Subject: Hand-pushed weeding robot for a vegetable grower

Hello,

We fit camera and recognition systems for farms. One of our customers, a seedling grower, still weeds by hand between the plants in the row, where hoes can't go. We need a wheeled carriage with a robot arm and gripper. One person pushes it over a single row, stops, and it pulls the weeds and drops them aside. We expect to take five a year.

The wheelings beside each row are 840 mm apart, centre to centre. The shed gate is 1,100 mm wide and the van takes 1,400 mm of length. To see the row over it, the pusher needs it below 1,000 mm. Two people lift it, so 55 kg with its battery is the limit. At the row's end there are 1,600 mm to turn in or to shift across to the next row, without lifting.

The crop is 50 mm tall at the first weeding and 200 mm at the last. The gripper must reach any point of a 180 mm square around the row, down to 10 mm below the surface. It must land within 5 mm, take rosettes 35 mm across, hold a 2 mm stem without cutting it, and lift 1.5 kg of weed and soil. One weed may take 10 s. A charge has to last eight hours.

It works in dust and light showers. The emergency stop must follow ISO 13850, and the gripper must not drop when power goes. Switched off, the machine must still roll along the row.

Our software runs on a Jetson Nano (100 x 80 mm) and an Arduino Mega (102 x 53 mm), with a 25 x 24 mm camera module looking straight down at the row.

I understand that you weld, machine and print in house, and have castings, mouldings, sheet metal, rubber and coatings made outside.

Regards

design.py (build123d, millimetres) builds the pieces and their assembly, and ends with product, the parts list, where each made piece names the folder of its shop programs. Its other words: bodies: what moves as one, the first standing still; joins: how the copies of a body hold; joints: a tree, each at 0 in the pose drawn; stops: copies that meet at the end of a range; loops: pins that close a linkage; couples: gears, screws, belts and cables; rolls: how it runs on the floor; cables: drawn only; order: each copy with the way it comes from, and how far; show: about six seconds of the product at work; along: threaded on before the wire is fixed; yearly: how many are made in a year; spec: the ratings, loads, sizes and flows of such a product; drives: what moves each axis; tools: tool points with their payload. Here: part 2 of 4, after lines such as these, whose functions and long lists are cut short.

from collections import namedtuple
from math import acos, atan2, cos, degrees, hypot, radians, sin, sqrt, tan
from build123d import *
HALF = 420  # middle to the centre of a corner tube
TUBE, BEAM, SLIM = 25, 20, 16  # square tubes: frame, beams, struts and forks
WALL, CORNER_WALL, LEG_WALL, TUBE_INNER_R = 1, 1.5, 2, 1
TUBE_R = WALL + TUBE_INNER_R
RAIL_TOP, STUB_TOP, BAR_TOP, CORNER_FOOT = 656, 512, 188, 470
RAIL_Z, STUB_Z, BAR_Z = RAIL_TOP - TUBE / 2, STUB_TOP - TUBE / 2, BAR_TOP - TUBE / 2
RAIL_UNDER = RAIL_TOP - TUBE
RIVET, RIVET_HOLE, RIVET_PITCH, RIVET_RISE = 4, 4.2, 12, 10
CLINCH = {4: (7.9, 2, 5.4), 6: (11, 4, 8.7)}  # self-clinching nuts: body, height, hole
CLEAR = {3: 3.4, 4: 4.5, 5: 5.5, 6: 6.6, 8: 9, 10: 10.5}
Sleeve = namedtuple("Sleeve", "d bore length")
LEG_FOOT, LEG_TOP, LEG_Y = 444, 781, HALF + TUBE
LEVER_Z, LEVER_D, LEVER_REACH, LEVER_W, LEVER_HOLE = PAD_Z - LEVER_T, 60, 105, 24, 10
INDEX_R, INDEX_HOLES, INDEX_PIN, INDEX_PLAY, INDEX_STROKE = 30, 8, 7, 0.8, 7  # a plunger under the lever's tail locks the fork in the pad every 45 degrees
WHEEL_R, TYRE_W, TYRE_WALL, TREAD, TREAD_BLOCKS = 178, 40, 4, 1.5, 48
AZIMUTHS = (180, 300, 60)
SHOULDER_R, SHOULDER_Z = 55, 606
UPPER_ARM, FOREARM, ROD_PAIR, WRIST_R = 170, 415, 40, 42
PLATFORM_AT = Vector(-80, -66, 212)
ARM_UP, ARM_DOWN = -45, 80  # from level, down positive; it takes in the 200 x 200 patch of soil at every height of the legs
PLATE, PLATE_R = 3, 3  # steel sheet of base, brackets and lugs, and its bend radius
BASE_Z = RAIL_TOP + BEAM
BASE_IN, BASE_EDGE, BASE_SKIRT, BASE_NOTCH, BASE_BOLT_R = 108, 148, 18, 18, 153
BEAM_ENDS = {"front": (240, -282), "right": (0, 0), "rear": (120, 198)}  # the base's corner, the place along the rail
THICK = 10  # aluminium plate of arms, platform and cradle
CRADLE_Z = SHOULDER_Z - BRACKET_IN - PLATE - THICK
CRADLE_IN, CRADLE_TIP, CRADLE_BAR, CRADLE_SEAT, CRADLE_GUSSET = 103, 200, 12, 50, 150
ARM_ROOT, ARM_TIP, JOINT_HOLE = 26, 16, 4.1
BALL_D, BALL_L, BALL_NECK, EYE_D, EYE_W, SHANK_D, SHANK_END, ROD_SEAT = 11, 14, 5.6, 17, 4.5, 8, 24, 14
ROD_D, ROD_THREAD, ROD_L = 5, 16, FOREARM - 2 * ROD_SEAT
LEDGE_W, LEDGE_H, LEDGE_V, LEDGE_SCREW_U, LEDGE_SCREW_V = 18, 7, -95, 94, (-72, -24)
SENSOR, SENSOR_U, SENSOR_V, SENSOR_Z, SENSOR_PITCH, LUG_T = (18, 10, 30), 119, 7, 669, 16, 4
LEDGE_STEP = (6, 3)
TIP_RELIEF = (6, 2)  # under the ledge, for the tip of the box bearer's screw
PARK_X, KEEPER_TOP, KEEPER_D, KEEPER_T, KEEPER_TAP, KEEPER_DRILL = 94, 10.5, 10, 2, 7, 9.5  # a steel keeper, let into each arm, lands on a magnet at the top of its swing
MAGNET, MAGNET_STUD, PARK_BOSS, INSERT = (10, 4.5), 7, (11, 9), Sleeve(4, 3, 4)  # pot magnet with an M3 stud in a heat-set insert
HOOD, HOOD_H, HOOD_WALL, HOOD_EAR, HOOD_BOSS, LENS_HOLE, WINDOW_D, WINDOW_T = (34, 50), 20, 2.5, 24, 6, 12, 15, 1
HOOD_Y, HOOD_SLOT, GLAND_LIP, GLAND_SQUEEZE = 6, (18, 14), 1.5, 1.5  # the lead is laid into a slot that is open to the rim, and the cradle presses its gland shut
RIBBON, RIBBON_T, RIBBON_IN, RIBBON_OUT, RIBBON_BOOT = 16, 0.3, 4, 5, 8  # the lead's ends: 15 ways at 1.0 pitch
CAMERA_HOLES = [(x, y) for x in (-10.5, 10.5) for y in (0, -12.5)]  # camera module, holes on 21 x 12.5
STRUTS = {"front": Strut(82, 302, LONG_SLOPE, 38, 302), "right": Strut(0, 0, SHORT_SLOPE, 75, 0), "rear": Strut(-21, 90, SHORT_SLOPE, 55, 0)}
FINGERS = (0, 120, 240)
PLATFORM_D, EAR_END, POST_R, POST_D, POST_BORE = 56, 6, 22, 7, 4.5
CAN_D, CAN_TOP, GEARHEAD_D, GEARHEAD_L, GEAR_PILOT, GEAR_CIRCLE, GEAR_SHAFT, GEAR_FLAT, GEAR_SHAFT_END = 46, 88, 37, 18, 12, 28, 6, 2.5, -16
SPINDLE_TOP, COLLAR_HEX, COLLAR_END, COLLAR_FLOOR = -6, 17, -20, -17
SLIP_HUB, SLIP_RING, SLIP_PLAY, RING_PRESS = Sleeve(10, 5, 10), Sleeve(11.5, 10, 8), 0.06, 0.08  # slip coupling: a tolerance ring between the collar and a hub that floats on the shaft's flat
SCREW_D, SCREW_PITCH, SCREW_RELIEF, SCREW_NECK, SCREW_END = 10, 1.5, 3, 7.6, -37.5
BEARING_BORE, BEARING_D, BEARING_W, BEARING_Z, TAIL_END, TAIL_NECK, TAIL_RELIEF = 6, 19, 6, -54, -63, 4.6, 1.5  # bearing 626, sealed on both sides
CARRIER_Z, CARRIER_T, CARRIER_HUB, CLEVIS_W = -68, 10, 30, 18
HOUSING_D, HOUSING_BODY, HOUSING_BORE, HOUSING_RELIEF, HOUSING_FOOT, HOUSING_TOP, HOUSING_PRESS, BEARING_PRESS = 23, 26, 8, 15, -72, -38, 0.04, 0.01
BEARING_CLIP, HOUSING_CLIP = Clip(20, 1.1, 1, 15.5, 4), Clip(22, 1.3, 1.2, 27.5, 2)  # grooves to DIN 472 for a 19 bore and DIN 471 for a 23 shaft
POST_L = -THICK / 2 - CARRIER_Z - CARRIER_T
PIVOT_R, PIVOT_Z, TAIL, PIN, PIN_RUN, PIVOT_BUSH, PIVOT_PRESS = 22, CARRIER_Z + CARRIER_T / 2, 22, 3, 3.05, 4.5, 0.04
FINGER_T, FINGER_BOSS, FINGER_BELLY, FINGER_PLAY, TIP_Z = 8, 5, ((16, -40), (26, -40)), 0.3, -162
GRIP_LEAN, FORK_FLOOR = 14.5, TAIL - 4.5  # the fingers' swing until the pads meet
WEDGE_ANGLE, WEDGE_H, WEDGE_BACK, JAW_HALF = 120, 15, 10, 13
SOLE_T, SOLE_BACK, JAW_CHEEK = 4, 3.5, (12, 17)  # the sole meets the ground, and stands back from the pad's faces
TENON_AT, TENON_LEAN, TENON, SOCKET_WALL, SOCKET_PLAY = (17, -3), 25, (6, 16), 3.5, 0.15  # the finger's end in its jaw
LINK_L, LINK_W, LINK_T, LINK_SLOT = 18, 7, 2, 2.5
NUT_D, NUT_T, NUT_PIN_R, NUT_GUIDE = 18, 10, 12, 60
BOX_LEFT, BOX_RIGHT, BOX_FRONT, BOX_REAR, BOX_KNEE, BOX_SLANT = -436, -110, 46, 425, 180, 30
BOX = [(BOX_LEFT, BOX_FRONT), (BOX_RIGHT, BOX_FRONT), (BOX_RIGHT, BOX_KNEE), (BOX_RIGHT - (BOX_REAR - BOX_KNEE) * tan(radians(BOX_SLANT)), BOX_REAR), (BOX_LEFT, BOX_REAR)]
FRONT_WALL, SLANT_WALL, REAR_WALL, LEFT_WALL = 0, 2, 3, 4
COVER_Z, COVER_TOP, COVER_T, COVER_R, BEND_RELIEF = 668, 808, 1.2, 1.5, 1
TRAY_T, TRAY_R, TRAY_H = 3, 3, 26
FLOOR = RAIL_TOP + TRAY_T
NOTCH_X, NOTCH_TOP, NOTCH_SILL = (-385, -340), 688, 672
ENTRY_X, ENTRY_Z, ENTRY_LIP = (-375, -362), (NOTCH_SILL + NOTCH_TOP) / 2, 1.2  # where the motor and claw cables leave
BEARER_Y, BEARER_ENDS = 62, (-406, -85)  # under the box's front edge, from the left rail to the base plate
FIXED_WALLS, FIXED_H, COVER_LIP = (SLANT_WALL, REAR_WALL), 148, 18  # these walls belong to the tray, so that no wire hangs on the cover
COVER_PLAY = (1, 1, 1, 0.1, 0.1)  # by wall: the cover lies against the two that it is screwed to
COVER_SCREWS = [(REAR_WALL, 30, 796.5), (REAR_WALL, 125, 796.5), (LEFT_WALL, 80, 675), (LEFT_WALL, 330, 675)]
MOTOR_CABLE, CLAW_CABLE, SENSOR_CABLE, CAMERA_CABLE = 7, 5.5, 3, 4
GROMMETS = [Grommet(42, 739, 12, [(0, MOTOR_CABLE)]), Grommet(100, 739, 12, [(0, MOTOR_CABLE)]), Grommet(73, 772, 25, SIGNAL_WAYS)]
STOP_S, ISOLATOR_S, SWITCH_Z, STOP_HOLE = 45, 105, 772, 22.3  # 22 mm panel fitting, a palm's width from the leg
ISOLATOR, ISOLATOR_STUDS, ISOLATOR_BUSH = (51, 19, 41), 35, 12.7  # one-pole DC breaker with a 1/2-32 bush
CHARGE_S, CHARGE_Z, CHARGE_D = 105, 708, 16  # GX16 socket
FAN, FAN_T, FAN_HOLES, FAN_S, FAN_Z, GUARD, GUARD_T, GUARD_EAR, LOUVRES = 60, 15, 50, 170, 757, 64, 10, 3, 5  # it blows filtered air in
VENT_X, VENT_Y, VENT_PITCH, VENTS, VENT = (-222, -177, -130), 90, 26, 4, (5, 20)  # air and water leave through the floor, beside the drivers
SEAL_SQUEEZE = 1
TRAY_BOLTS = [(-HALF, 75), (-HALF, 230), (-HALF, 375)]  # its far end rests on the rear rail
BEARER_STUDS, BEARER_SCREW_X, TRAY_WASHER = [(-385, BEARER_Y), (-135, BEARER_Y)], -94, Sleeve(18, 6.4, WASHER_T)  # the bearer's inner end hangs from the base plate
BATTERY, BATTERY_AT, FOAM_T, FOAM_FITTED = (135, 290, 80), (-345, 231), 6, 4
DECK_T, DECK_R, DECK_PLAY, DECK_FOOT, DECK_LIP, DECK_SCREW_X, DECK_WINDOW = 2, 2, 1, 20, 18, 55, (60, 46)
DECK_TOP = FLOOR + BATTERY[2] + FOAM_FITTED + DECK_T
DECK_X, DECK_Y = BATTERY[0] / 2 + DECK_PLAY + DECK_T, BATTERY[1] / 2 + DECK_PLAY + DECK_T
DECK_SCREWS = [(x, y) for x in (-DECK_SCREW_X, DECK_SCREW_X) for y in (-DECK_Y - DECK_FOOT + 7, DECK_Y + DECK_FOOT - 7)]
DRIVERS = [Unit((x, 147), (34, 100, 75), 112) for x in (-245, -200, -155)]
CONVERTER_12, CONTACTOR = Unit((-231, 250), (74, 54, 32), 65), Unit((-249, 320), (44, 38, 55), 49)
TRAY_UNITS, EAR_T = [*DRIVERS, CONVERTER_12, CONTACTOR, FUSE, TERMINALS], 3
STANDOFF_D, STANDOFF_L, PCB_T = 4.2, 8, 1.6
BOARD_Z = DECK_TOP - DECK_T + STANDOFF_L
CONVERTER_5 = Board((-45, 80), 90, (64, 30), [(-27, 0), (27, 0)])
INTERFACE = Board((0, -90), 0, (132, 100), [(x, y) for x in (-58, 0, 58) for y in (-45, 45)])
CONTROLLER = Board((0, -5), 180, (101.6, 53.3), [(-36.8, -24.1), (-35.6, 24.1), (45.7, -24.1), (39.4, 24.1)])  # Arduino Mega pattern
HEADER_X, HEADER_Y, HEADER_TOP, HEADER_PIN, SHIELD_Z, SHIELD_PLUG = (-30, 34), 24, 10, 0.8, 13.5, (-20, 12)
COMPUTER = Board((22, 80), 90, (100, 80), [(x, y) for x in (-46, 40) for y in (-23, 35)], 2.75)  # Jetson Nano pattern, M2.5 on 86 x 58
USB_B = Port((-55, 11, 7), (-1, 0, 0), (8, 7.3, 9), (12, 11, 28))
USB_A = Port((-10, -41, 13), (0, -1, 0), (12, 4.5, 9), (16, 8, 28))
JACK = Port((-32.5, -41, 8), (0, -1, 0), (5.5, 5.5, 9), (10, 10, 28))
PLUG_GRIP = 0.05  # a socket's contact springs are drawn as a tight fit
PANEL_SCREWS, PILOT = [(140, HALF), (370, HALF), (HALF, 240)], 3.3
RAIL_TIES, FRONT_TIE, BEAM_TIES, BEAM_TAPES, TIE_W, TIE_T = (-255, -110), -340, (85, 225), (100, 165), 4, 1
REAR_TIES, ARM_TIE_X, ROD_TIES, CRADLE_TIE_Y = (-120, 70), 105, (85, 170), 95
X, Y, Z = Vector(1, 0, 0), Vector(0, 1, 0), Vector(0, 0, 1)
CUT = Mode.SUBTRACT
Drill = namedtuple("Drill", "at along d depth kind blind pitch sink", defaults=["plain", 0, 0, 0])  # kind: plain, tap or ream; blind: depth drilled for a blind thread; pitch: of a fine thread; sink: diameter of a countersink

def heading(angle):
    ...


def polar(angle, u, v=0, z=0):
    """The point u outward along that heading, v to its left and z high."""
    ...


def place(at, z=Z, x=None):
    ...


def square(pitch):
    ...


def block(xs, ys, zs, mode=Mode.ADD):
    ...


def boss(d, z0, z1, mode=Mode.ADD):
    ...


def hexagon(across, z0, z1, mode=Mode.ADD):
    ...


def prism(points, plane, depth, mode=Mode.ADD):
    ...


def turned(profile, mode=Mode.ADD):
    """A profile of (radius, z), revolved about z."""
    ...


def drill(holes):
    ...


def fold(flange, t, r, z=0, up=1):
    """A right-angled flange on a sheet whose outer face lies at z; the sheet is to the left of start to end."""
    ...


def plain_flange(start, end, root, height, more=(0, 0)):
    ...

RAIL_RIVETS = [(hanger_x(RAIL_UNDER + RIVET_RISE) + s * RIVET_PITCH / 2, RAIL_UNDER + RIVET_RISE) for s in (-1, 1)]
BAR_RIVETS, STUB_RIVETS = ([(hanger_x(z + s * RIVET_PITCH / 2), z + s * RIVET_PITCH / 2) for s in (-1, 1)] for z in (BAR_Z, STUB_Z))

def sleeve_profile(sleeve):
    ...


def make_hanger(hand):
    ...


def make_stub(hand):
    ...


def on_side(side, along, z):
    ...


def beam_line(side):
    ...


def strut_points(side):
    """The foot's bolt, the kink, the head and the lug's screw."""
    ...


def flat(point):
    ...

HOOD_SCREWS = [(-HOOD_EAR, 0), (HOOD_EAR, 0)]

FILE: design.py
def make_rod_end():
    """The shank lies along z, the eye looks along x."""
    with BuildPart() as end:
        with Locations(Rot(0, 90, 0)):
            boss(EYE_D, -EYE_W / 2, EYE_W / 2)
        turned([(0, BALL_D / 2 + 1), (EYE_W / 2 - 0.2, BALL_D / 2 + 1), (SHANK_D / 2, ROD_SEAT - 2), (SHANK_D / 2, SHANK_END - 1), (0, SHANK_END - 1)])
        hexagon(SHANK_D + 0.2, SHANK_END - 5, SHANK_END)
        Sphere(BALL_D / 2 + 0.03, rotation=(0, 90, 0), mode=CUT)
        boss(ROD_D, ROD_SEAT - 2, SHANK_END, CUT)
    return end.part


LEDGE_TOP, LUG_V = BASE_Z + PLATE + LEDGE_H, SENSOR_V + SENSOR[1]
PARK = Pos(SHOULDER_R, 0, SHOULDER_Z - BASE_Z - PLATE) * Rot(0, ARM_UP, 0) * Pos(PARK_X, 0, KEEPER_TOP)  # the magnet's face on the holder


def make_sensor_holder():
    """x outward, y along the base's edge, z from the base's top."""
    top, (wide, seat), (boss_d, boss_l) = BASE_Z + PLATE, MAGNET, PARK_BOSS
    with BuildPart() as holder:
        block((BASE_IN - LEDGE_W, BASE_IN), (LEDGE_V, LUG_V + LUG_T), (0, LEDGE_H))
        chamfer(holder.edges().filter_by(Axis.Y).group_by(Axis.Z)[-1], 1)
        block((BASE_IN - LEDGE_STEP[0], BASE_IN), (LEDGE_V, -boss_d), (LEDGE_H - LEDGE_STEP[1], LEDGE_H), CUT)
        with Locations(PARK):
            boss(boss_d, seat, seat + boss_l)
            block((-wide, wide), (-boss_d / 2 - 0.5, boss_d / 2 + 0.5), (0, seat), CUT)
            boss(INSERT.d, seat, seat + INSERT.length, CUT)
            boss(CLEAR[3], seat, seat + MAGNET_STUD + 0.7, CUT)
        block((0, BASE_IN), (-boss_d, boss_d), (-LEDGE_H, 0), CUT)
        outer, foot = SENSOR_U + SENSOR[0] / 2, SENSOR_Z - SENSOR[2] / 2 - top
        prism([(BASE_IN - 4, 0), (BASE_IN + 1, 0), (BASE_IN + 1, foot), (outer, foot), (outer, LEDGE_H), (BASE_IN - 4, LEDGE_H)], Plane.XZ.offset(-LUG_V - LUG_T), LUG_T)
        drill([Drill((LEDGE_SCREW_U, v, 0), (0, 0, 1), CLEAR[3], LEDGE_H) for v in LEDGE_SCREW_V])
        drill([Drill((-BEARER_SCREW_X, -BEARER_Y, 0), (0, 0, 1), *TIP_RELIEF)])
        drill([Drill((SENSOR_U, LUG_V, SENSOR_Z - top + s * SENSOR_PITCH / 2), (0, 1, 0), CLEAR[3], LUG_T) for s in (-1, 1)])
    return holder.part


def make_sensor():
    with BuildPart() as sensor:
        Box(*SENSOR)
        fillet(sensor.edges().filter_by(Axis.Y), 1.5)
        drill([Drill((0, SENSOR[1] / 2, s * SENSOR_PITCH / 2), (0, -1, 0), 3, 8) for s in (-1, 1)])
    return sensor.part


CAMERA_Z = HOOD_WALL + HOOD_BOSS - HOOD_H
HOOD_LEAD_Z, HOOD_BACK = CAMERA_Z + 2.25, HOOD_Y + HOOD[1] / 2
CAMERA_PORT, COMPUTER_PORT = place((0, 9.5, 2.25), Y, X), place((44.5, 0, 7), Z, Y)  # the mouths of the ribbon sockets


def make_hood():
    """Its rim is bedded in sealant under the cradle, and a glass is bonded into its floor."""
    with BuildPart() as hood:
        with BuildSketch():
            SlotCenterToCenter(2 * HOOD_EAR, 12)
            with Locations(*HOOD_SCREWS):
                Circle(CLEAR[3] / 2, mode=CUT)
        extrude(amount=-3)
        with BuildSketch(), Locations((0, HOOD_Y)):
            RectangleRounded(*HOOD, 4)
        extrude(amount=-HOOD_H)
        with BuildSketch(), Locations((0, HOOD_Y)):
            RectangleRounded(*(side - 2 * HOOD_WALL for side in HOOD), 1.5)
        extrude(amount=HOOD_WALL - HOOD_H, mode=CUT)
        with Locations(*CAMERA_HOLES):
            boss(5, HOOD_WALL - HOOD_H, CAMERA_Z)
            boss(1.7, HOOD_WALL - HOOD_H - 0.5, CAMERA_Z, CUT)
        boss(LENS_HOLE, -HOOD_H, 0, CUT)
        boss(WINDOW_D + 0.4, -HOOD_H, WINDOW_T - HOOD_H, CUT)
        extrude(slot_section(HOOD_BACK), HOOD_WALL, mode=CUT)
    return hood.part


def slot_section(y, more=0):
    with BuildSketch(Plane.XZ.offset(-y)) as section:
        RectangleRounded(HOOD_SLOT[0] + 2 * more, 2 * (HOOD_SLOT[1] + more), 3 + more)
        Rectangle(2 * HOOD_SLOT[0], 2 * HOOD_H, align=(Align.CENTER, Align.MIN), mode=CUT)
    return section.sketch


def make_camera_gland():
    """Slit, so that it goes round the lead; its lips take the hood's wall between them."""
    with BuildPart() as gland:
        extrude(slot_section(HOOD_BACK + GLAND_LIP, GLAND_LIP), HOOD_WALL + 2 * GLAND_LIP)
        extrude(slot_section(HOOD_BACK, 2 * GLAND_LIP), HOOD_WALL, mode=CUT)
        extrude(slot_section(HOOD_BACK), HOOD_WALL)
        block((-HOOD_SLOT[0] / 2, HOOD_SLOT[0] / 2), (HOOD_BACK - HOOD_WALL, HOOD_BACK), (0, GLAND_SQUEEZE))
        drill([Drill((0, HOOD_BACK + GLAND_LIP, HOOD_LEAD_Z), (0, -1, 0), CAMERA_CABLE, HOOD_WALL + 2 * GLAND_LIP)])
    return gland.part


def ribbon_tongue(t, mode=Mode.ADD):
    block((-RIBBON / 2, RIBBON / 2), (-t / 2, t / 2), (-RIBBON_IN, RIBBON_OUT), mode)


def make_lead_end():
    """The stiffened flat tail, and the boot in which it is gathered into the round sheath."""
    side = [(RIBBON / 2 + 0.5, RIBBON_OUT), (RIBBON / 2 + 0.5, RIBBON_OUT + 2), (CAMERA_CABLE / 2 + 0.5, RIBBON_OUT + RIBBON_BOOT)]
    with BuildPart() as end:
        ribbon_tongue(RIBBON_T)
        prism(side + [(-x, z) for x, z in reversed(side)], Plane.XZ.offset(-CAMERA_CABLE / 2), CAMERA_CABLE)
    return end.part


def make_window():
    with BuildPart() as window:
        boss(WINDOW_D, 0, WINDOW_T)
    return window.part


def make_camera():
    with BuildPart() as camera:
        block((-12.5, 12.5), (-14.5, 9.5), (0, 1))
        block((-4.25, 4.25), (-4.25, 4.25), (-3.5, 0))
        boss(7, -6, -3.5)
        block((-10, 10), (4, 9.5), (1, 3.5))  # ribbon socket
        with Locations(CAMERA_PORT):
            ribbon_tongue(RIBBON_T - PLUG_GRIP, CUT)
        with Locations(*CAMERA_HOLES):
            boss(2.3, 0, 1, CUT)
    return camera.part


# ---------------------------------------------------------------- claw
PLATFORM_HOLES = [
    Drill((0, 0, THICK / 2), (0, 0, -1), GEAR_PILOT + 0.1, THICK),
    *(Drill(tuple(polar(a, GEAR_CIRCLE / 2, 0, THICK / 2)), (0, 0, -1), CLEAR[3], THICK) for a in FINGERS),
    *(Drill(tuple(polar(a, POST_R, 0, THICK / 2)), (0, 0, -1), 4, THICK, "tap") for a in AZIMUTHS),
    *(Drill(tuple(polar(a, WRIST_R, -THICK / 2)), tuple(heading(a + 90)), JOINT_HOLE, THICK) for a in AZIMUTHS),
]


def platform_outline():
    with BuildSketch() as outline:
        Circle(PLATFORM_D / 2)
        with PolarLocations(0, 3, start_angle=AZIMUTHS[0]):
            Rectangle(WRIST_R + EAR_END, THICK, align=(Align.MIN, Align.CENTER))
        fillet([v for v in outline.vertices() if abs(v.Y) > 1 and hypot(v.X, v.Y) < WRIST_R], 5)
        fillet([v for v in outline.vertices() if hypot(v.X, v.Y) > WRIST_R], 1.5)
    return outline.sketch


def make_platform():
    with BuildPart() as platform:
        extrude(platform_outline(), THICK / 2, both=True)
        drill(PLATFORM_HOLES)
    return platform.part


GEAR_SCREWS = [polar(a, GEAR_CIRCLE / 2) for a in FINGERS]


def make_claw_motor():
    face = THICK / 2
    with BuildPart() as motor:
        boss(CAN_D, face + GEARHEAD_L, CAN_TOP)
        fillet(motor.edges().filter_by(GeomType.CIRCLE), 1.5)
        boss(GEARHEAD_D, face, face + GEARHEAD_L)
        boss(GEAR_PILOT, face - 4, face)
        boss(GEAR_SHAFT + 0.06, 0, face + 12, CUT)
        boss(16.2, face + 8, face + 12.1, CUT)
        with Locations(*GEAR_SCREWS):
            boss(3, face, face + 6, CUT)
        with Locations(place((0, 0, CAN_TOP - 10), X)):
            boss(8, CAN_D / 2 - 2, CAN_D / 2 + 2)  # lead outlet
    return motor.part


def make_claw_shaft():
    with BuildPart() as shaft:
        boss(GEAR_SHAFT, GEAR_SHAFT_END, THICK / 2 + 12)
        boss(16, THICK / 2 + 8.05, THICK / 2 + 12)
        block((GEAR_FLAT, GEAR_SHAFT), (-GEAR_SHAFT, GEAR_SHAFT), (GEAR_SHAFT_END, -THICK / 2), CUT)
    return shaft.part


SLIP_BORE_R, SLIP_FLAT, SLIP_CORNER = GEAR_SHAFT / 2 + SLIP_PLAY, GEAR_FLAT + SLIP_PLAY, 1.25


def make_slip_hub():
    with BuildPart() as hub:
        turned([(0, 0), *sleeve_profile(SLIP_HUB), (0, SLIP_HUB.length)])
        with BuildSketch() as bore:
            Circle(SLIP_BORE_R)
            with Locations((SLIP_FLAT, 0)):
                Rectangle(GEAR_SHAFT, GEAR_SHAFT, align=(Align.MIN, Align.CENTER), mode=CUT)
            fillet(bore.vertices().filter_by_position(Axis.X, 0, SLIP_FLAT), SLIP_CORNER)
        extrude(bore.sketch, SLIP_HUB.length, mode=CUT)
    return hub.part


BEARING_TOP = BEARING_Z + BEARING_W
SPINDLE_PROFILE = [
    (BEARING_BORE / 2 - 0.6, TAIL_END), (BEARING_BORE / 2, TAIL_END + 0.6), (BEARING_BORE / 2, BEARING_TOP),
    (SCREW_NECK / 2, BEARING_TOP), (SCREW_NECK / 2, SCREW_END), (SCREW_D / 2, SCREW_END + (SCREW_D - SCREW_NECK) / 2),
    (SCREW_D / 2, COLLAR_END), (COLLAR_HEX / 2 - 0.5, COLLAR_END), (COLLAR_HEX / 2 + 1.5, COLLAR_END + 1),
]
SPINDLE_RELIEFS = [(SCREW_NECK, COLLAR_END - SCREW_RELIEF, COLLAR_END), (TAIL_NECK, BEARING_Z + 1 - TAIL_RELIEF, BEARING_Z + 1)]
COLLAR_BORE = [(SLIP_RING.d / 2 + 0.4, SPINDLE_TOP), (SLIP_RING.d / 2, SPINDLE_TOP - 1), (SLIP_RING.d / 2, COLLAR_FLOOR)]


def make_spindle():
    """A spanner holds its collar while the lock nut is drawn up."""
    with BuildPart() as spindle:
        turned([(0, TAIL_END), *SPINDLE_PROFILE, (SPINDLE_PROFILE[-1][0], SPINDLE_TOP), *COLLAR_BORE, (0, COLLAR_FLOOR)])
        hexagon(COLLAR_HEX, TAIL_END, SPINDLE_TOP, Mode.INTERSECT)
        for d, z0, z1 in SPINDLE_RELIEFS:
            turned([(d / 2, z0), (SCREW_D, z0), (SCREW_D, z1), (d / 2, z1)], CUT)
    return spindle.part


PIN_WAYS = (1, -1, 1)  # each pin goes in from the side away from the nut's guide arm


def cross_holes(r, z, width, d, kind="plain"):
    return [Drill(tuple(polar(a, r, -way * width / 2, z)), tuple(heading(a + 90) * way), d, width, kind) for a, way in zip(FINGERS, PIN_WAYS)]


NUT_HOLES = [Drill((0, 0, NUT_T / 2), (0, 0, -1), SCREW_D, NUT_T, "tap"), *cross_holes(NUT_PIN_R, 0, FINGER_T, PIN, "ream")]


def nut_outline():
    with BuildSketch() as outline:
        Circle(NUT_D / 2)
        with PolarLocations(0, 3):
            Rectangle(NUT_PIN_R + 4, FINGER_T, align=(Align.MIN, Align.CENTER))
        with Locations(Rot(0, 0, NUT_GUIDE)):
            Rectangle(POST_R, 6, align=(Align.MIN, Align.CENTER))
            with Locations((POST_R, 0)):
                Circle(POST_D / 2 + 3)
                Circle(POST_D / 2 + 0.15, mode=CUT)  # slides on a post, which keeps the nut from turning
        with PolarLocations(NUT_PIN_R - LINK_W / 2 - 0.5, 3):
            Rectangle(NUT_D, LINK_SLOT, align=(Align.MIN, Align.CENTER), mode=CUT)
    return outline.sketch


def make_claw_nut():
    with BuildPart() as nut:
        extrude(nut_outline(), NUT_T / 2, both=True)
        drill(NUT_HOLES)
    return nut.part


CARRIER_HOLES = [
    Drill((0, 0, CARRIER_Z), (0, 0, 1), HOUSING_D, CARRIER_T, "ream"),
    *(Drill(tuple(polar(a, POST_R, 0, CARRIER_Z)), (0, 0, 1), CLEAR[4], CARRIER_T) for a in AZIMUTHS),
    *cross_holes(PIVOT_R, PIVOT_Z, CLEVIS_W, PIN, "ream"),
]


def carrier_outline():
    with BuildSketch() as outline:
        Circle(CARRIER_HUB / 2)
        with PolarLocations(0, 3):
            Rectangle(PIVOT_R + FINGER_BOSS, CLEVIS_W, align=(Align.MIN, Align.CENTER))
        with PolarLocations(POST_R / 2, 3, start_angle=AZIMUTHS[0]):
            SlotCenterToCenter(POST_R, 10)
        with PolarLocations(CARRIER_HUB / 2 + 0.5, 3):
            Rectangle(CLEVIS_W, FINGER_T + 2 * FINGER_PLAY, align=(Align.MIN, Align.CENTER), mode=CUT)
    return outline.sketch


def make_carrier():
    with BuildPart() as carrier:
        extrude(Plane.XY.offset(CARRIER_Z) * carrier_outline(), CARRIER_T)
        drill(CARRIER_HOLES)
    return carrier.part


SEAT_R, PRESS_R = (BEARING_D - BEARING_PRESS) / 2, (HOUSING_D + HOUSING_PRESS) / 2
HOUSING_HEAD = [(HOUSING_BODY / 2 - 2, HOUSING_TOP), (HOUSING_BODY / 2, HOUSING_TOP - 2), (HOUSING_BODY / 2, CARRIER_Z + CARRIER_T)]
HOUSING_SPIGOT = [(PRESS_R, CARRIER_Z + CARRIER_T), (PRESS_R, HOUSING_FOOT + 1), (PRESS_R - 0.4, HOUSING_FOOT)]
HOUSING_INSIDE = [(SEAT_R + 0.8, HOUSING_FOOT), (SEAT_R + 0.3, HOUSING_FOOT + 0.5), (SEAT_R + 0.3, BEARING_Z - 4.5), (SEAT_R, BEARING_Z - 3.5), (SEAT_R, BEARING_TOP),
                  (HOUSING_RELIEF / 2, BEARING_TOP), (HOUSING_RELIEF / 2, BEARING_TOP + 1)]


def make_bearing_housing():
    """Its roof closes round the spindle's neck against grit, and stops the nut. A shoulder and a circlip trap the bearing in it, and another pair trap it in the carrier."""
    under = CARRIER_Z - HOUSING_CLIP.width
    with BuildPart() as housing:
        turned([*HOUSING_HEAD, *HOUSING_SPIGOT, *HOUSING_INSIDE, (HOUSING_BORE / 2, BEARING_TOP + 1), (HOUSING_BORE / 2, HOUSING_TOP)])
        boss(BEARING_CLIP.groove, BEARING_Z - BEARING_CLIP.width, BEARING_Z, CUT)
        turned([(HOUSING_CLIP.groove / 2, under), (HOUSING_D, under), (HOUSING_D, CARRIER_Z), (HOUSING_CLIP.groove / 2, CARRIER_Z)], CUT)
    return housing.part


def make_circlip(clip):
    """Its top lies at z = 0; drawn without its lugs"""
    with BuildPart() as ring:
        boss(max(clip.groove, clip.rim), -clip.t, 0)
        boss(min(clip.groove, clip.rim), -clip.t, 0, CUT)
        block((-HOUSING_BODY, 0), (-clip.gap / 2, clip.gap / 2), (-clip.t, 0), CUT)
    return ring.part


POST = Sleeve(POST_D, POST_BORE, POST_L)


def make_post():
    with BuildPart() as post:
        turned([(POST_BORE / 2, 0), *sleeve_profile(POST), (POST_BORE / 2, POST_L)])
    return post.part


# A finger: x outward and y up from its pivot. A jaw: the same from the point of its pad, halfway up
GRIP_Z = TIP_Z + SOLE_T + WEDGE_H / 2
JAW_ON_FINGER = Rot(0, 0, GRIP_LEAN) * Pos(-PIVOT_R, GRIP_Z - PIVOT_Z, 0)
SOCKET = Pos(*TENON_AT, 0) * Rot(0, 0, -TENON_LEAN)
SOCKET_W = FINGER_T + 2 * (SOCKET_PLAY + SOCKET_WALL)


def on_tenon(x, y):
    return (JAW_ON_FINGER * SOCKET * Pos(x, y, 0)).position


FINGER_HOLES = [Drill((*at, FINGER_T / 2), (0, 0, -1), d, FINGER_T, kind) for at, d, kind in (((0, 0), PIVOT_BUSH, "ream"), ((0, TAIL), PIN, "ream"), (flat(on_tenon(0, TENON[1] / 2)), 3, "tap"))]


def finger_outline():
    inner, outer = ([on_tenon(s * TENON[0] / 2, y) for y in (0, TENON[1] + 1)] for s in (-1, 1))
    with BuildSketch() as outline:
        with BuildLine():
            Polyline(outer[1], outer[0], *inner)
            ThreePointArc(inner[1], FINGER_BELLY[0], (-3, -3))
            Line((-3, -3), (4, 2))
            ThreePointArc((4, 2), FINGER_BELLY[1], outer[1])
        make_face()
        with Locations((0, TAIL / 2)):
            SlotCenterToCenter(TAIL, 2 * FINGER_BOSS, rotation=90)
    return outline.sketch


def make_finger():
    with BuildPart() as finger:
        extrude(finger_outline(), FINGER_T / 2, both=True)
        block((-10, 10), (FORK_FLOOR, 2 * TAIL), (-LINK_SLOT / 2, LINK_SLOT / 2), CUT)
        drill(FINGER_HOLES)
    return finger.part


WEDGE_SLOPE = tan(radians(WEDGE_ANGLE / 2))


def make_jaw():
    half, pocket, sole = SOCKET_W / 2, TENON[0] / 2 + SOCKET_PLAY, -WEDGE_H / 2 - SOLE_T
    inner, outer = (flat((SOCKET * Pos(s * (pocket + SOCKET_WALL), TENON[1], 0)).position) for s in (-1, 1))
    heel = (outer[0] - (outer[1] - sole) * tan(radians(TENON_LEAN)), sole)
    flank = [(SOLE_BACK + JAW_HALF / WEDGE_SLOPE, JAW_HALF), (JAW_CHEEK[0], JAW_HALF), (JAW_CHEEK[1], half), (outer[0], half)]
    with BuildPart() as jaw:
        with BuildSketch() as side:
            Polygon((0, sole), heel, outer, inner, (WEDGE_BACK, WEDGE_H / 2), (WEDGE_BACK, -WEDGE_H / 2), (0, -WEDGE_H / 2), align=None)
            fillet(side.vertices().group_by(Axis.Y)[0].sort_by(Axis.X)[-1], 5)
        extrude(amount=JAW_HALF, both=True)
        with BuildSketch(Plane.XZ) as plan:
            Polygon((SOLE_BACK, 0), *((x, -z) for x, z in flank), *reversed(flank), align=None)
            fillet(plan.vertices().sort_by(Axis.X)[0], 3)
        extrude(amount=2 * WEDGE_H, both=True, mode=Mode.INTERSECT)
        with Locations(SOCKET):
            block((-pocket, pocket), (0, TENON[1]), (SOCKET_WALL - half, half - SOCKET_WALL), CUT)
            drill([Drill((0, TENON[1] / 2, -half), (0, 0, 1), 3.2, SOCKET_W)])
    return jaw.part


def make_jaw_pad():
    """Natural rubber, 40 Shore A; it stands on the jaw's sole and is bonded to its face."""
    flank = [(JAW_HALF / WEDGE_SLOPE, JAW_HALF), (WEDGE_BACK, JAW_HALF)]
    with BuildPart() as pad:
        prism([(0, 0), *((x, -y) for x, y in flank), *reversed(flank)], Plane.XY, WEDGE_H)
    return pad.part


LINK_HOLES = [Drill((x, 0, LINK_T / 2), (0, 0, -1), PIN_RUN, LINK_T, "ream") for x in (0, LINK_L)]


def link_outline():
    with BuildSketch() as outline:
        with Locations((LINK_L / 2, 0)):
            SlotCenterToCenter(LINK_L, LINK_W)
    return outline.sketch


def make_link():
    with BuildPart() as link:
        extrude(link_outline(), LINK_T / 2, both=True)
        drill(LINK_HOLES)
    return link.part


def make_bearing_ring(bore, outside):
    with BuildPart() as ring:
        boss(outside, 0, BEARING_W)
        boss(bore, 0, BEARING_W, CUT)
        chamfer(ring.edges().filter_by(GeomType.CIRCLE), 0.3)
    return ring.part


# ---------------------------------------------------------------- box
def wall_way(k):
    return (Vector(BOX[(k + 1) % 5]) - Vector(BOX[k])).normalized()


def wall_out(k):
    return wall_way(k).cross(Z)


def on_wall(k, s, z, depth=0):
    """The point s along that wall of the cover, depth inside its outer face."""
    return Vector(*BOX[k], z) + wall_way(k) * s - wall_out(k) * depth


def half_turn(k):
    return tan(radians(wall_way(k - 1).get_angle(wall_way(k)) / 2))


def box_outline(insets):
    """The corners where the walls meet, each lying so far inside the cover's outer face."""
    corners = []
    for k in range(5):
        s = (insets[k - 1] - insets[k] * wall_out(k).dot(wall_out(k - 1))) / -wall_way(k).dot(wall_out(k - 1))
        corners.append(flat(on_wall(k, s, 0, insets[k])))
    return corners


def pan_flanges(outline, t, r, height, fixed_height, relief):
    """Five walls round that outline; beyond the bends they run on to close the corners."""
    corners = [Vector(p) for p in outline]
    more = [relief + r * half_turn(k % 5) - 0.25 for k in range(6)]
    return [plain_flange(flat(corners[k] + wall_way(k) * relief), flat(corners[(k + 1) % 5] - wall_way(k) * relief), r + t, fixed_height if k in FIXED_WALLS else height, more[k:k + 2]) for k in range(5)]


TRAY_INSETS = [COVER_T + play for play in COVER_PLAY]
TRAY_INSIDE = [inset + TRAY_T for inset in TRAY_INSETS]
COVER_OUTLINE, TRAY_OUTLINE = box_outline([COVER_T + COVER_R] * 5), box_outline([depth + TRAY_R for depth in TRAY_INSIDE])
COVER_FLANGES = pan_flanges(COVER_OUTLINE, COVER_T, COVER_R, COVER_TOP - COVER_Z, COVER_LIP, BEND_RELIEF)
TRAY_FLANGES = pan_flanges(TRAY_OUTLINE, TRAY_T, TRAY_R, TRAY_H, FIXED_H, 2 * BEND_RELIEF)
FAN_SCREWS = [(FAN_S + s, FAN_Z + z) for s, z in square(FAN_HOLES)]

NOTCH_S, NOTCH_W = sum(NOTCH_X) / 2 - BOX_LEFT, NOTCH_X[1] - NOTCH_X[0]
Opening = namedtuple("Opening", "wall s z w h r")


def round_opening(wall, s, z, d):
    return Opening(wall, s, z, d, d, d / 2)


COVER_OPENINGS = [
    Opening(FRONT_WALL, NOTCH_S, COVER_Z, NOTCH_W, 2 * (NOTCH_TOP - COVER_Z), 2),
    *(round_opening(*screw, CLEAR[4] + 0.5) for screw in COVER_SCREWS),
]
TRAY_OPENINGS = [
    Opening(FRONT_WALL, NOTCH_S, RAIL_TOP + TRAY_H, NOTCH_W, 2 * (RAIL_TOP + TRAY_H - NOTCH_SILL), 2),
    *(round_opening(SLANT_WALL, g.s, g.z, g.hole) for g in GROMMETS),
    *(round_opening(REAR_WALL, *fitting) for fitting in ((STOP_S, SWITCH_Z, STOP_HOLE), (ISOLATOR_S, SWITCH_Z, ISOLATOR_BUSH + 0.3), (CHARGE_S, CHARGE_Z, CHARGE_D + 0.3))),
    *(round_opening(SLANT_WALL, s, z, CLEAR[4]) for s, z in FAN_SCREWS),
    round_opening(SLANT_WALL, FAN_S, FAN_Z, FAN - 6),
]
UNIT_FIXINGS = [(u.at[0], u.at[1] + s * u.pitch / 2) for u in TRAY_UNITS for s in (-1, 1)]
DECK_FIXINGS = [(BATTERY_AT[0] + x, BATTERY_AT[1] + y) for x, y in DECK_SCREWS]
TRAY_STUDS = UNIT_FIXINGS + DECK_FIXINGS
TRAY_HOLES = [
    *(Drill((x, y, RAIL_TOP), (0, 0, 1), 4, TRAY_T) for x, y in TRAY_STUDS),
    *(Drill((x, y, RAIL_TOP), (0, 0, 1), 6, TRAY_T) for x, y in BEARER_STUDS),
    *(Drill((x, y, RAIL_TOP), (0, 0, 1), CLEAR[6], TRAY_T) for x, y in TRAY_BOLTS),
    *(Drill(tuple(on_wall(k, s, z, TRAY_INSETS[k])), tuple(-wall_out(k)), CLINCH[4][2], TRAY_T) for k, s, z in COVER_SCREWS),
]


def opening_shape(o):
    with BuildSketch() as shape:
        if o.w == o.h == 2 * o.r:
            Circle(o.r)
        elif o.w == 2 * o.r:
            SlotOverall(o.h, o.w, rotation=90)
        else:
            RectangleRounded(o.w, o.h, o.r)
    return shape.sketch


def pierce(openings):
    for o in openings:
        extrude(Plane(on_wall(o.wall, o.s, o.z), x_dir=wall_way(o.wall), z_dir=wall_out(o.wall)) * opening_shape(o), -2 * TRAY_T, mode=CUT)


def make_cover():
    """Its corners and bend reliefs are filled with seam sealer before it is coated."""
    with BuildPart() as cover:
        prism(COVER_OUTLINE, Plane.XY.offset(COVER_TOP - COVER_T), COVER_T)
        for flange in COVER_FLANGES:
            fold(flange, COVER_T, COVER_R, COVER_TOP, -1)
        pierce(COVER_OPENINGS)
    return cover.part


def tray_floor():
    with BuildSketch() as floor:
        Polygon(*TRAY_OUTLINE, align=None)
        with Locations(*[(x, VENT_Y + k * VENT_PITCH) for x in VENT_X for k in range(VENTS)]):
            SlotOverall(VENT[1], VENT[0], rotation=90, mode=CUT)
    return floor.sketch


def make_tray():
    """The seam between its two high walls is filled with seam sealer."""
    with BuildPart() as tray:
        extrude(Plane.XY.offset(RAIL_TOP) * tray_floor(), TRAY_T, dir=Z)
        for flange in TRAY_FLANGES:
            fold(flange, TRAY_T, TRAY_R, RAIL_TOP)
        pierce(TRAY_OPENINGS)
        drill(TRAY_HOLES)
    return tray.part


def make_cover_seal():
    """It runs up the free edge of one high wall, along the tops of both, and down the other."""
    rim, top, roof, width = RAIL_TOP + TRAY_H, RAIL_TOP + FIXED_H, COVER_TOP - COVER_T + SEAL_SQUEEZE, 2 * TRAY_T
    with BuildPart() as seal:
        for k, way in zip(FIXED_WALLS, (-1, 1)):
            flange = TRAY_FLANGES[k]
            free, corner = [s for s, h in flange.outline[:2]][::-way]
            outline = [(free, rim), (free + way * width, rim), (free + way * width, roof), (corner - way * TRAY_T / 3, roof), (corner - way * TRAY_T / 3, top), (free, top)]
            prism(outline, Plane(Vector(*flange.start) + wall_out(k) * TRAY_R, x_dir=wall_way(k), z_dir=wall_out(k)), TRAY_T)
        prism(box_outline([COVER_T - SEAL_SQUEEZE] * 5), Plane.XY.offset(rim), FIXED_H, Mode.INTERSECT)
    return seal.part


def board_place(board):
    return Pos(*board.at, 0) * Rot(0, 0, board.turn)


def board_holes(*boards):
    return [flat((board_place(b) * Pos(x, y, 0)).position) for b in boards for x, y in b.holes]


STANDOFFS, COMPUTER_STANDOFFS = board_holes(CONVERTER_5, INTERFACE, CONTROLLER), board_holes(COMPUTER)
DECK_ROOT, DECK_H = DECK_T + DECK_R, DECK_TOP - FLOOR
DECK_A, DECK_B = DECK_X - DECK_ROOT, DECK_Y - DECK_ROOT
DECK_LEG, DECK_LIP_L = DECK_A - 3, DECK_B - 3  # half the widths of legs and lips
DECK_LIPS = [plain_flange((s * DECK_A, -s * DECK_LIP_L), (s * DECK_A, s * DECK_LIP_L), DECK_ROOT, DECK_LIP) for s in (-1, 1)]
DECK_LEGS = [plain_flange((s * DECK_LEG, s * DECK_B), (-s * DECK_LEG, s * DECK_B), DECK_ROOT, DECK_H - DECK_ROOT) for s in (-1, 1)]
DECK_WINDOW_Z = 12 + DECK_WINDOW[1] / 2
DECK_HOLES = [Drill((x, y, DECK_H), (0, 0, -1), STANDOFF_D, DECK_T) for x, y in STANDOFFS + COMPUTER_STANDOFFS]


def make_deck():
    """It clamps the battery and carries the boards; z from the tray's floor."""
    heel, toe = DECK_Y + DECK_R, DECK_Y + DECK_FOOT
    with BuildPart() as deck:
        block((-DECK_A, DECK_A), (-DECK_B, DECK_B), (DECK_H - DECK_T, DECK_H))
        for flange in DECK_LIPS + DECK_LEGS:
            fold(flange, DECK_T, DECK_R, DECK_H, -1)
        for s in (-1, 1):
            fold(plain_flange((-s * DECK_LEG, s * heel), (s * DECK_LEG, s * heel), DECK_ROOT, 2 * DECK_ROOT), DECK_T, DECK_R)
            block((-DECK_LEG, DECK_LEG), (s * heel, s * toe), (0, DECK_T))
        with BuildSketch(Plane.XZ):
            with Locations((0, DECK_WINDOW_Z)):
                RectangleRounded(*DECK_WINDOW, 5)
        extrude(amount=DECK_Y, both=True, mode=CUT)
        with Locations(*DECK_SCREWS):
            boss(CLEAR[4], 0, DECK_T, CUT)
        drill(DECK_HOLES)
    return deck.part


def make_battery():
    with BuildPart() as battery:
        Box(*BATTERY, align=(Align.CENTER, Align.CENTER, Align.MIN))
        fillet(battery.edges(), 5)
    return battery.part


def make_foam():
    with BuildPart() as foam:
        with BuildSketch():
            RectangleRounded(BATTERY[0] - 20, BATTERY[1] - 20, 5)
        extrude(amount=FOAM_T)
    return foam.part


def unit_case(unit):
    w, l, h = unit.size
    block((-w / 2, w / 2), (-l / 2, l / 2), (0, h))
    block((-8, 8), (-unit.pitch / 2 - 4.5, unit.pitch / 2 + 4.5), (0, EAR_T))
    with Locations((0, -unit.pitch / 2), (0, unit.pitch / 2)):
        boss(CLEAR[4], 0, EAR_T, CUT)


def make_driver():
    w, l, h = DRIVERS[0].size
    with BuildPart() as driver:
        unit_case(DRIVERS[0])
        with GridLocations(1, 10, 1, 9):
            block((-w / 2, -w / 2 + 10), (-3, 3), (8, h), CUT)  # cooling fins
        with Locations((7, -25), (7, 25)):
            block((-6, 6), (-18, 18), (h, h + 10))  # plug-in terminals: motor and supply, step and direction
    return driver.part


def make_converter_12():
    w, l, h = CONVERTER_12.size
    with BuildPart() as converter:
        unit_case(CONVERTER_12)
        with GridLocations(8, 1, 8, 1):
            block((-2, 2), (-l / 2, l / 2), (h - 6, h), CUT)
    return converter.part


def make_switchgear(unit, barrier=False):
    """Contactor, fuse holder or terminal strip: a case with two studs."""
    w, l, h = unit.size
    with BuildPart() as gear:
        unit_case(unit)
        with Locations((0, -l / 4), (0, l / 4)):
            hexagon(8, h, h + 4)
        if barrier:
            block((-w / 2, w / 2), (-1, 1), (h, h + 12))
    return gear.part


def bare_board(board):
    with BuildSketch() as outline:
        RectangleRounded(*board.size, 2)
        with Locations(*board.holes):
            Circle(board.hole / 2, mode=CUT)
    extrude(outline.sketch, PCB_T)


def make_interface_board():
    with BuildPart() as board:
        bare_board(INTERFACE)
    return board.part


def make_converter_5():
    with BuildPart() as board:
        bare_board(CONVERTER_5)
        block((-22, 22), (-13, 13), (PCB_T, 18))
    return board.part


def port_place(port):
    return place(port.at, port.out, Z.cross(Vector(port.out)))


def plug_part(port, size, way, mode=Mode.ADD):
    w, h, length = size
    if port is JACK:
        boss(w, 0, way * length, mode)
    else:
        block((-w / 2, w / 2), (-h / 2, h / 2), (0, way * length), mode)


def open_ports(*ports):
    for port in ports:
        with Locations(port_place(port)):
            plug_part(port, (port.tongue[0] - PLUG_GRIP, *port.tongue[1:]), -1, CUT)


def make_lead_plug(port):
    with BuildPart() as plug:
        plug_part(port, port.grip, 1)
        fillet(plug.edges().group_by(Axis.Z)[-1], 2)
        plug_part(port, port.tongue, -1)
    return plug.part


def header_pins(t, mode=Mode.ADD):
    with Locations((0, -HEADER_Y), (0, HEADER_Y)):
        block((HEADER_X[0] + 1, HEADER_X[1] - 1), (-t / 2, t / 2), (HEADER_TOP - 6, HEADER_TOP), mode)


def make_controller():
    with BuildPart() as board:
        bare_board(CONTROLLER)
        block((-55, -40), (5, 17), (PCB_T, 12.5))  # USB
        block((-52, -41), (-20, -11), (PCB_T, 12.5))  # supply
        block((42, 47), (-19, 19), (PCB_T, HEADER_TOP))  # headers
        with Locations((0, -HEADER_Y), (0, HEADER_Y)):
            block(HEADER_X, (-1.3, 1.3), (PCB_T, HEADER_TOP))
        header_pins(HEADER_PIN - PLUG_GRIP, CUT)
        block((0, 14), (-7, 7), (PCB_T, 3))
        open_ports(USB_B)
    return board.part


def make_shield():
    """It sits in the controller's headers and leads their pins to a keyed box header."""
    top = SHIELD_Z + PCB_T
    with BuildPart() as shield:
        block((-38, CONTROLLER.size[0] / 2), (-CONTROLLER.size[1] / 2, CONTROLLER.size[1] / 2), (SHIELD_Z, top))
        with Locations((0, -HEADER_Y), (0, HEADER_Y)):
            block(HEADER_X, (-1.3, 1.3), (HEADER_TOP, SHIELD_Z))
        header_pins(HEADER_PIN)  # each row is drawn as a blade
        with Locations([SHIELD_PLUG]):
            block((-14, 14), (-4.5, 4.5), (top, top + 9))
            block((-12.8, 12.8), (-3.3, 3.3), (top + 2.5, top + 9), CUT)
            block((-2.2, 2.2), (0, 4.5), (top + 2.5, top + 9), CUT)
    return shield.part


def make_computer():
    with BuildPart() as board:
        bare_board(COMPUTER)
        block((-35, 35), (-8, 37), (PCB_T, 8))  # module
        block((-29, 29), (-5, 35), (8, 27))
        with Locations((0, 15)):
            with GridLocations(6, 1, 9, 1):
                block((-1.8, 1.8), (-20, 20), (12, 27), CUT)
        with Locations((-10, -32), (8, -32), (26, -32)):
            block((-7.5, 7.5), (-9, 9), (PCB_T, 17))  # USB and network
        block((-37, -28), (-41, -27), (PCB_T, 12.5))  # supply
        block((42, 47), (-11, 11), (PCB_T, 7))  # camera
        with Locations(COMPUTER_PORT):
            ribbon_tongue(RIBBON_T - PLUG_GRIP, CUT)
        open_ports(USB_A, JACK)
    return board.part


def make_fan():
    with BuildPart() as fan:
        with BuildSketch():
            RectangleRounded(FAN, FAN, 4)
            Circle(FAN / 2 - 2, mode=CUT)
            Circle(13)
            with PolarLocations(FAN / 4 + 4, 7):
                Rectangle(FAN / 2 - 8, 3)
            with Locations(*square(FAN_HOLES)):
                Circle(PILOT / 2, mode=CUT)
        extrude(amount=FAN_T)
    return fan.part


def make_fan_guard():
    """Its louvres shed the rain; the filter mat behind them is not drawn"""
    opening, pitch = FAN_HOLES - 10, (FAN_HOLES - 10) / LOUVRES
    with BuildPart() as guard:
        with BuildSketch():
            RectangleRounded(GUARD, GUARD, 4)
        extrude(amount=GUARD_T)
        boss(FAN - 6, 0, 3, CUT)
        for k in range(LOUVRES):
            y = (k + 1) * pitch - opening / 2
            prism([(y, 3), (y - 6, 3), (y - 12, GUARD_T), (y - 6, GUARD_T)], Plane.YZ.offset(-opening / 2), opening, CUT)
        with Locations(*square(FAN_HOLES)):
            boss(CLEAR[4], 0, GUARD_T, CUT)
            boss(9, GUARD_EAR, GUARD_T, CUT)
    return guard.part


def make_stop_button():
    with BuildPart() as button:
        turned([(0, -14), (11, -14), (11, 0), (15, 0), (15, 10), (9, 10), (9, 16), (20, 18), (20, 24), (14, 29), (0, 30)])
    return button.part


def make_isolator():
    """z points out of the wall, from its inner face."""
    w, h, depth = ISOLATOR
    with BuildPart() as isolator:
        block((-w / 2, w / 2), (-h / 2, h / 2), (-depth, 0))
        boss(ISOLATOR_BUSH, 0, 11)
        with Locations((-ISOLATOR_STUDS / 2, 0), (ISOLATOR_STUDS / 2, 0)):
            hexagon(8, -depth - 4, -depth)
    return isolator.part


def make_isolator_knob():
    """The rubber boot over the toggle, with the panel nut moulded in."""
    with BuildPart() as knob:
        hexagon(19, 0, 5)
        turned([(0, 5), (8.5, 5), (8.5, 10), (4.5, 14), (5, 27), (3, 30), (0, 30)])
        boss(ISOLATOR_BUSH, 0, 9, CUT)
    return knob.part


def make_contact_block():
    with BuildPart() as contacts:
        block((-15, 15), (-18, 18), (0, 40))
        boss(22, 0, 15, CUT)
    return contacts.part


def make_charge_socket():
    with BuildPart() as socket:
        turned([(0, -12), (CHARGE_D / 2, -12), (CHARGE_D / 2, 0), (10, 0), (10, 8), (9, 9), (0, 9)])  # with its dust cap
    return socket.part


def make_socket_nut():
    with BuildPart() as nut:
        hexagon(19, 0, 3)
        boss(CHARGE_D, 0, 3, CUT)
    return nut.part


def make_grommet(grommet):
    lip, neck, wall = grommet.hole / 2 + 1.2, grommet.hole / 2, TRAY_T
    with BuildPart() as ring:
        turned([(0, 2), (lip - 1, 2), (lip, 0), (neck, 0), (neck, -wall), (lip, -wall), (lip - 1, -wall - 2), (0, -wall - 2)])
        drill([Drill((x, 0, 2), (0, 0, -1), d, wall + 4) for x, d in grommet.ways])
    return ring.part


def make_cable_entry():
    """It straddles the tray's rim, and the cover shuts it in; z points out of the wall."""
    height, rim = NOTCH_TOP - NOTCH_SILL, TRAY_INSIDE[FRONT_WALL]
    with BuildPart() as entry:
        with BuildSketch():
            RectangleRounded(NOTCH_W, height, 2)
        extrude(amount=-rim)
        with BuildSketch(Plane.XY.offset(-rim)):
            RectangleRounded(NOTCH_W + 6, height + 6, 3)
        extrude(amount=-ENTRY_LIP)
        block((2 - NOTCH_W / 2, NOTCH_W / 2 - 2), (-height / 2 - 3, -height / 2), (-TRAY_INSETS[FRONT_WALL], 0))
        drill([Drill((x - sum(NOTCH_X) / 2, 0, 0), (0, 0, -1), d + 0.2, rim + ENTRY_LIP) for x, d in zip(ENTRY_X, (MOTOR_CABLE, CLAW_CABLE))])
    return entry.part


def make_tie(w, h, lead, r):
    """Round a section and the cables on its +x face."""
    room = lead + 1
    with BuildPart() as tie:
        with BuildSketch():
            with Locations((room / 2, 0)):
                RectangleRounded(w + room + 2 * TIE_T, h + 2 * TIE_T, r + TIE_T)
                RectangleRounded(w + room, h, r, mode=CUT)
            with Locations((-w / 2 - TIE_T / 2, h / 4 - r / 2)):
                Rectangle(4, 5, align=(Align.MAX, Align.CENTER))
        extrude(amount=TIE_W / 2, both=True)
    return tie.part


def make_tape():
    with BuildPart() as tape:
        with BuildSketch():
            RectangleRounded(BEAM + 1, BEAM + 1, TUBE_R + 0.5)
            RectangleRounded(BEAM, BEAM, TUBE_R, mode=CUT)
        extrude(amount=7, both=True)
    return tape.part


# ---------------------------------------------------------------- fasteners
ACROSS = {3: 5.5, 4: 7, 5: 8, 6: 10, 8: 13, 10: 16}
NUT_H, THIN_H, LOCK_H, BOLT_HEAD = {3: 2.4, 4: 3.2, 5: 4.7, 6: 5.2, 8: 6.8, 10: 8.4}, {5: 2.7}, {3: 4, 4: 5, 5: 6.2, 6: 7, 8: 9.2}, {6: 4, 8: 5.3, 10: 6.4}


def shank(d, length):
    end = min(0.12 * d, 0.6)
    turned([(0, 0), (d / 2, 0), (d / 2, end - length), (d / 2 - end, -length), (0, -length)])


def crowned_hexagon(d, height):
    r = ACROSS[d] / 2
    hexagon(ACROSS[d], 0, height)
    turned([(0, 0), (r - 0.1, 0), (1.2 * r, 0.16 * r), (1.2 * r, height - 0.16 * r), (r - 0.1, height), (0, height)], Mode.INTERSECT)


def make_bolt(d, length):
    with BuildPart() as bolt:
        crowned_hexagon(d, BOLT_HEAD[d])
        shank(d, length)
    return bolt.part


def make_nut(d, heights=NUT_H):
    with BuildPart() as nut:
        crowned_hexagon(d, min(heights[d], NUT_H[d]))
        if heights is LOCK_H:
            boss(0.94 * ACROSS[d], NUT_H[d], LOCK_H[d])
        boss(d, 0, heights[d], CUT)
    return nut.part


def make_cap_screw(d, length):
    with BuildPart() as screw:
        boss({3: 5.5, 4: 7, 5: 8.5, 6: 10}[d], 0, d)
        chamfer(screw.edges().sort_by(Axis.Z)[-1], 0.1 * d)
        hexagon({3: 2.5, 4: 3, 5: 4, 6: 5}[d], 0.45 * d, d, CUT)
        shank(d, length)
    return screw.part


def make_button_screw(d, length):
    with BuildPart() as screw:
        turned([(0, 0), (0.95 * d, 0), (0.95 * d, 0.1 * d), (0.72 * d, 0.38 * d), (0.4 * d, 0.55 * d), (0, 0.55 * d)])
        hexagon(0.6 * d, 0.2 * d, d, CUT)
        shank(d, length)
    return screw.part


def make_countersunk_screw(d, length):
    with BuildPart() as screw:
        turned([(0, 0), (1.12 * d, 0), (d / 2, -0.62 * d), (0, -0.62 * d)])
        shank(d, length)
        hexagon(2 * d / 3, -0.4 * d, 0, CUT)
    return screw.part


def make_pan_screw(d, length, pointed=False):
    r, h = 0.94 * d, 0.8 * d
    with BuildPart() as screw:
        turned([(0, 0), (r, 0), (r, 0.45 * h), (0.6 * r, h), (0, h)])
        with PolarLocations(0, 2, angular_range=180):
            block((-0.5 * r, 0.5 * r), (-0.1 * d, 0.1 * d), (0.45 * h, h), CUT)
        if pointed:
            turned([(0, 0), (d / 2, 0), (d / 2, 0.8 * d - length), (0.1 * d, -length), (0, -length)])
        else:
            shank(d, length)
    return screw.part


def make_pin(d, z0, z1):
    with BuildPart() as pin:
        boss(d, z0, z1)
        chamfer(pin.edges().filter_by(GeomType.CIRCLE), min(0.1 * d, 0.6))
    return pin.part


def make_knurled_pin(length):
    with BuildPart() as pin:
        turned([(0, 0), (PIN / 2 + 0.04, 0), (PIN / 2 + 0.04, 2.5), (PIN / 2, 2.7), (PIN / 2, length - 0.3), (PIN / 2 - 0.3, length), (0, length)])
    return pin.part


def make_sleeve(d, bore, length):
    with BuildPart() as sleeve:
        boss(d, 0, length)
        boss(bore, 0, length, CUT)
    return sleeve.part


def make_insert():
    with BuildPart() as insert:
        boss(INSERT.d, -INSERT.length, 0)
        boss(INSERT.bore, -INSERT.length, 0, CUT)
    return insert.part


def make_clinch_nut(d):
    body, height, hole = CLINCH[d]
    with BuildPart() as nut:
        turned([(d / 2, -0.9), (hole / 2, -0.9), (hole / 2, 0), (body / 2, 0), (body / 2, height), (d / 2, height)])
    return nut.part


def make_rivet():
    grip = 2 * WALL
    with BuildPart() as rivet:
        turned([(0.8, 1.3), (2.4, 1), (3.9, 0.2), (3.9, 0), (RIVET / 2, 0), (RIVET / 2, -grip), (2.7, -grip), (2.7, -grip - 1.5), (RIVET / 2, -grip - 3), (0.8, -grip - 3)])
    return rivet.part


# ---------------------------------------------------------------- places
def arm_angle(azimuth, platform=PLATFORM_AT):
    """How far that arm hangs below level, with the platform at that place."""
    reach = platform + polar(azimuth, WRIST_R - SHOULDER_R, 0, -SHOULDER_Z)
    u, drop = reach.dot(heading(azimuth)), -reach.Z
    return degrees(atan2(drop, u) - acos((UPPER_ARM**2 + reach.length**2 - FOREARM**2) / (2 * UPPER_ARM * hypot(u, drop))))


ARM_ANGLES = [arm_angle(a) for a in AZIMUTHS]
ARM_AXES = [heading(a + 90) for a in AZIMUTHS]
SHOULDERS = [place(polar(a, SHOULDER_R, 0, SHOULDER_Z), heading(a + 90), -heading(a)) for a in AZIMUTHS]
ARMS = [s * Rot(0, 0, 180 + angle) for s, angle in zip(SHOULDERS, ARM_ANGLES)]
ELBOWS = [arm * Pos(UPPER_ARM, 0, 0) for arm in ARMS]
KEEPER = place((PARK_X, -KEEPER_TOP, 0), -Y)
HOLDERS = [Rot(0, 0, a) * Pos(0, 0, BASE_Z + PLATE) for a in AZIMUTHS]
WRISTS = [place(PLATFORM_AT + polar(a, WRIST_R), heading(a + 90), heading(a)) for a in AZIMUTHS]
FLIP = Rot(180, 0, 0)
BOTH = (FLIP, Rot(0, 0, 0))
Rod = namedtuple("Rod", "elbow wrist way eye")


def rod_line(k, side):
    elbow, wrist = (joint[k].position + ARM_AXES[k] * side * ROD_PAIR / 2 for joint in (ELBOWS, WRISTS))
    way = (wrist - elbow).normalized()
    return Rod(elbow, wrist, way, (ARM_AXES[k] - way * way.dot(ARM_AXES[k])).normalized())


RODS = [rod_line(k, side) for k in range(3) for side in (-1, 1)]
ROD_ENDS = [place(r.elbow, r.way, r.eye) for r in RODS] + [place(r.wrist, -r.way, r.eye) for r in RODS]
ARM_TIE, ROD_TIE_PLACES = ARMS[1] * place((ARM_TIE_X, 0, 0), X, Y), [ROD_ENDS[3] * Pos(0, 0, s) for s in ROD_TIES]
RAIL_TIE_PLACES = [place((-HALF, y, RAIL_Z), -Y, X) for y in RAIL_TIES] + [place((x, HALF, RAIL_Z), X, Y) for x in REAR_TIES] + [place((FRONT_TIE, -HALF, RAIL_Z), X, Y)]
CRADLE_TIE = place((CRADLE_BAR / 2 - CRADLE_IN, CRADLE_TIE_Y, CRADLE_Z + THICK / 2), Y, -Z)
TRUSSES = [Rot(0, 0, 90 * k) * Pos(0, -HALF, 0) for k in range(4)]
CORNERS = [(-1, -1), (1, -1), (1, 1), (-1, 1)]
LEGS = [Pos(x * HALF, y * LEG_Y, 0) * Rot(0, 0, 90 + 90 * y) for x, y in CORNERS]
PLUNGERS = [leg * Pos(0, INDEX_R, LEVER_Z) for leg in LEGS]
WHEELS = [leg * place((0, 0, WHEEL_R), X, Y) for leg in LEGS]
CLAW = Pos(PLATFORM_AT)
CLAW_PLANES = [CLAW * place((0, 0, 0), heading(a - 90), heading(a)) for a in FINGERS]
LINK_ANGLE = -degrees(acos((PIVOT_R - NUT_PIN_R) / LINK_L))
JAW_PLACES = [p * Pos(PIVOT_R, PIVOT_Z, 0) * JAW_ON_FINGER for p in CLAW_PLANES]
HALF_TURNS = (Rot(0, 0, 180), Rot(0, 0, 0))
BEARER_UNDER = RAIL_TOP - SLIM
DECK = Pos(*BATTERY_AT, 0)
BOARDS = DECK * Pos(0, 0, BOARD_Z)
PORTS = {port: BOARDS * board_place(board) * port_place(port) for board, port in ((CONTROLLER, USB_B), (COMPUTER, USB_A), (COMPUTER, JACK))}
LEAD_ENDS = [Pos(0, 0, CRADLE_Z + CAMERA_Z) * CAMERA_PORT, BOARDS * board_place(COMPUTER) * COMPUTER_PORT]
RAIL_SLEEVES = [*(on_side(s, BEAM_ENDS[s][1], RAIL_UNDER) for s in BEAM_ENDS), *(on_side(s, STRUTS[s].along, BAR_TOP - TUBE) for s in STRUTS), *(Vector(x, y, RAIL_UNDER) for x, y in TRAY_BOLTS)]
RIVET_PLACES = [place((hand * x, -TUBE / 2 - proud * WALL, z), -Y) for hand in (-1, 1) for spots, proud in ((RAIL_RIVETS, 1), (BAR_RIVETS, 1), (STUB_RIVETS, 2)) for x, z in spots]


def in_truss(x, z, way=X, proud=0):
    return place((x, -proud * WALL, z), Y, way)


def upright(z, y=0):
    return place((0, y, z), -X, Z)


def beam_place(side):
    inner, outer = beam_line(side)
    way = (outer - inner).normalized()
    return place(inner, way.cross(Z), way)


def strut_place(side, point, dip=0):
    angle = STRUTS[side].heading
    return place(strut_points(side)[point], heading(angle - 90), heading(angle)) * Rot(0, 0, -dip * STRUTS[side].slope)


def wall_place(k, s, z, depth=0):
    return place(on_wall(k, s, z, depth), wall_out(k), wall_way(k))


def outside_wall(k, s, z):
    return wall_place(k, s, z, TRAY_INSETS[k])


def inside_wall(k, s, z):
    return wall_place(k, s, z, TRAY_INSIDE[k]) * FLIP


if __name__ == "__main__":
    hangers, stubs = ({hand: make(hand) for hand in (-1, 1)} for make in (make_hanger, make_stub))
